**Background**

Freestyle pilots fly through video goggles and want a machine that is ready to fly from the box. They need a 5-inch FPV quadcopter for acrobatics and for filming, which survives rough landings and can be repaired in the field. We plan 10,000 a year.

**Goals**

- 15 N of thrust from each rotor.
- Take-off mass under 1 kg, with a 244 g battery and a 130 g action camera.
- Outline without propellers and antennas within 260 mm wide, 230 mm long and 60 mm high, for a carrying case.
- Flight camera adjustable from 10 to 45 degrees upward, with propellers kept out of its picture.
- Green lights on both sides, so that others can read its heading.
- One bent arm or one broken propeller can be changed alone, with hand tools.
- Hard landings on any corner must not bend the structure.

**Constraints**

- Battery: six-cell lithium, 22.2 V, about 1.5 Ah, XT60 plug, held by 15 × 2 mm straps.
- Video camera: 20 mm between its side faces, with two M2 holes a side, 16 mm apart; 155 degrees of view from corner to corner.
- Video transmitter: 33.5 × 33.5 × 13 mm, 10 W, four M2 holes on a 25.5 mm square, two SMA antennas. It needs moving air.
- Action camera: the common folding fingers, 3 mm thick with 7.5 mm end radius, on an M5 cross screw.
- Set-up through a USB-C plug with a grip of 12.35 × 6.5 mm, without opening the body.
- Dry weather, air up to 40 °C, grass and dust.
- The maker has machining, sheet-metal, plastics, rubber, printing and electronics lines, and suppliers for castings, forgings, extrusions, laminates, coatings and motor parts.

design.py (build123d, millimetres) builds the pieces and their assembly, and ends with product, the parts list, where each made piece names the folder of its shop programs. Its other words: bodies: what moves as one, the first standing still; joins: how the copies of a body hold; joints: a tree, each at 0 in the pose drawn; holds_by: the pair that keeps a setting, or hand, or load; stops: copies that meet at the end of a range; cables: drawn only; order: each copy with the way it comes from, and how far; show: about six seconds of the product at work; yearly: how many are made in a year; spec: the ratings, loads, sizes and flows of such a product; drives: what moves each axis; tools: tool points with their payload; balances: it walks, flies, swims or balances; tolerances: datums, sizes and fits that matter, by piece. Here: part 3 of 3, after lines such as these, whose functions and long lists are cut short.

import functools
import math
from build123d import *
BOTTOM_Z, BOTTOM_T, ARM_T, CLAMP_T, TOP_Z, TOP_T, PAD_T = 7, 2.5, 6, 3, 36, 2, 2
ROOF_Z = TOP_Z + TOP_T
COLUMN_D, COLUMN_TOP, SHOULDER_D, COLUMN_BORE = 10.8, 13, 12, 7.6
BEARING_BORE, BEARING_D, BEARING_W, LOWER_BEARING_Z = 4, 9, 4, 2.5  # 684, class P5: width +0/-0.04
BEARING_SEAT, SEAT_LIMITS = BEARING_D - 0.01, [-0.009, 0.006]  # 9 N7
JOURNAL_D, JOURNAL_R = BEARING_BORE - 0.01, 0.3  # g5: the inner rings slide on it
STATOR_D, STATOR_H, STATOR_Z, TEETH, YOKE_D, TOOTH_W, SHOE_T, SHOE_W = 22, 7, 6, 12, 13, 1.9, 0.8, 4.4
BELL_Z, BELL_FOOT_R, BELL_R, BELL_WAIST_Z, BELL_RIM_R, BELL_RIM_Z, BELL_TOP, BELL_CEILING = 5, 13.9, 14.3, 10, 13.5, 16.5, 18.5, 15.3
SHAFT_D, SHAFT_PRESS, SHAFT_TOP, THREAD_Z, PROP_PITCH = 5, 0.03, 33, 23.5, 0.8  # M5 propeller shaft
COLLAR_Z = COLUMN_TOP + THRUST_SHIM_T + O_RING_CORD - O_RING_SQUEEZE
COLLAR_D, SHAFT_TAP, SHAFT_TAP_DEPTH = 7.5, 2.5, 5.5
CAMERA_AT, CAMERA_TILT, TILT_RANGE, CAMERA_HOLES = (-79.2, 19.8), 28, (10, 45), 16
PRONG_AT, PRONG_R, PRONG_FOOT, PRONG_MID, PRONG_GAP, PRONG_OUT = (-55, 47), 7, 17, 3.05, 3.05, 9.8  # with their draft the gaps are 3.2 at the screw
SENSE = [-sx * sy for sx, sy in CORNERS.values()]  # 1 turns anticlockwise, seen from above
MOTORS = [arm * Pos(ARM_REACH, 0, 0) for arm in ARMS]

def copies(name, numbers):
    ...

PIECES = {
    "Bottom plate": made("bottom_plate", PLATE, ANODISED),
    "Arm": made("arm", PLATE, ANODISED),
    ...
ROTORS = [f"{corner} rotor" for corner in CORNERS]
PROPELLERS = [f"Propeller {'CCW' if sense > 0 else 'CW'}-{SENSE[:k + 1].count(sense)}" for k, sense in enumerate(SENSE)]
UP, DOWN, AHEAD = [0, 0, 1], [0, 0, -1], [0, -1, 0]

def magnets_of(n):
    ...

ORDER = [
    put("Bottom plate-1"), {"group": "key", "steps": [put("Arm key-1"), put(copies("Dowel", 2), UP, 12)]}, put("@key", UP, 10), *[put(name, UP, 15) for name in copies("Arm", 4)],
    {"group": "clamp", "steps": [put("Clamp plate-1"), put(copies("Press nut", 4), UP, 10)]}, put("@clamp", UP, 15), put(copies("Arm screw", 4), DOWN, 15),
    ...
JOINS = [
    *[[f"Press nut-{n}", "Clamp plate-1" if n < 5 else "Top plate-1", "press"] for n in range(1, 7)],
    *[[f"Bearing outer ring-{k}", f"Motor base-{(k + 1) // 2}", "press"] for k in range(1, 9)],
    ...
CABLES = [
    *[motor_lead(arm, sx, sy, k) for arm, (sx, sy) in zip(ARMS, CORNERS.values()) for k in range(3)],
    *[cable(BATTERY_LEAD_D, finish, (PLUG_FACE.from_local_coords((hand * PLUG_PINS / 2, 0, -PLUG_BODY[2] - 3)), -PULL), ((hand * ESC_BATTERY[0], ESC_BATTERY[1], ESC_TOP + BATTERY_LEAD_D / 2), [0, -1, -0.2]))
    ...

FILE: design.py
product = {
    "name": "Five-inch freestyle FPV quadcopter",
    "yearly": 10000,
    "pieces": PIECES,
    "bodies": {
        "frame": ["Bottom plate-1"],
        **{name: [*[f"{piece}-{n}" for piece in ("Bell", "Flux ring", "Shaft", "O-ring", "Thrust shim", "Shaft washer", "Shaft screw", "Propeller nut")], *copies("Bearing inner ring", (2 * n - 1, 2 * n)), *magnets_of(n), PROPELLERS[n - 1]]
           for n, name in enumerate(ROTORS, 1)},
        "camera": ["Camera-1", "Camera glass-1", *copies("Camera screw", 4)],
    },
    "joins": JOINS,
    # The press fits: the bearings' outer rings in the base, and the shaft in the bell's H7 bore
    "tolerances": {"Motor base": {"features": [{"at": [0, 0, z + BEARING_W / 2], "d": BEARING_SEAT, "size": SEAT_LIMITS} for z in (LOWER_BEARING_Z, COLUMN_TOP - BEARING_W)]},
                   "Shaft": {"datums": [[JOURNAL_D / 2, 0, COLUMN_TOP - BEARING_W], [(JOURNAL_D + COLLAR_D) / 4, 0, COLLAR_Z]],
                             "features": [{"at": [(SHAFT_D + SHAFT_PRESS) / 2, 0, (BELL_CEILING + BELL_TOP) / 2], "size": "h6"}]}},
    "joints": [
        *[{"name": name, "type": "hinge", "on": "frame", "moves": name, "at": list((m * Pos(0, 0, STATOR_Z + STATOR_H / 2)).position), "axis": [0, 0, sense]} for name, m, sense in zip(ROTORS, MOTORS, SENSE)],
        {"name": "camera tilt", "type": "hinge", "on": "frame", "moves": "camera", "at": [0, *CAMERA_AT], "axis": [-1, 0, 0], "range": [end - CAMERA_TILT for end in TILT_RANGE],
         "holds_by": ["Camera screw-1", "Camera insert left-1"]},
    ],
    "stops": [{"joint": "camera tilt", "at": end - CAMERA_TILT, "between": ["Camera screw-1", "Camera insert left-1"]} for end in TILT_RANGE],
    # 1750 rpm/V gives 5.5 mN m/A: 20 A lasting in the propeller's wind, 35 A peak; 38,850 rpm at 22.2 V
    "drives": [{"joint": name, "by": [f"Stator core-{n}", magnets_of(n)[0]], "rated": 0.11, "peak": 0.19, "speed": 38850 * 6, "brake": False} for n, name in enumerate(ROTORS, 1)],
    # The battery with its two straps, and an action camera, are carried and not drawn
    "tools": [{"on": "Battery pad-1", "at": [0, 10, ROOF_Z + PAD_T], "payload_kg": 0.244}, {"on": "Action-camera mount-1", "at": [0, *PRONG_AT], "payload_kg": 0.13}],
    "balances": True,
    "cables": CABLES,
    "order": ORDER,
    "show": [{"move": {"camera tilt": TILT_RANGE[0] - CAMERA_TILT}, "seconds": 0.7}, {"move": {"camera tilt": TILT_RANGE[1] - CAMERA_TILT}, "seconds": 1}, {"move": {"camera tilt": 0}, "seconds": 0.5},
             {"light": True, "seconds": 0.5}, {"move": {name: 360 for name in ROTORS}, "seconds": 1}, {"move": {name: 3240 for name in ROTORS}, "seconds": 2.5, "steady": True}],
    "spec": {"grams": 492, "volts": 22.2,
             "loads": [{"on": f"Motor base-{n}", "newtons": 15, "way": UP} for n in range(1, 5)]},
}
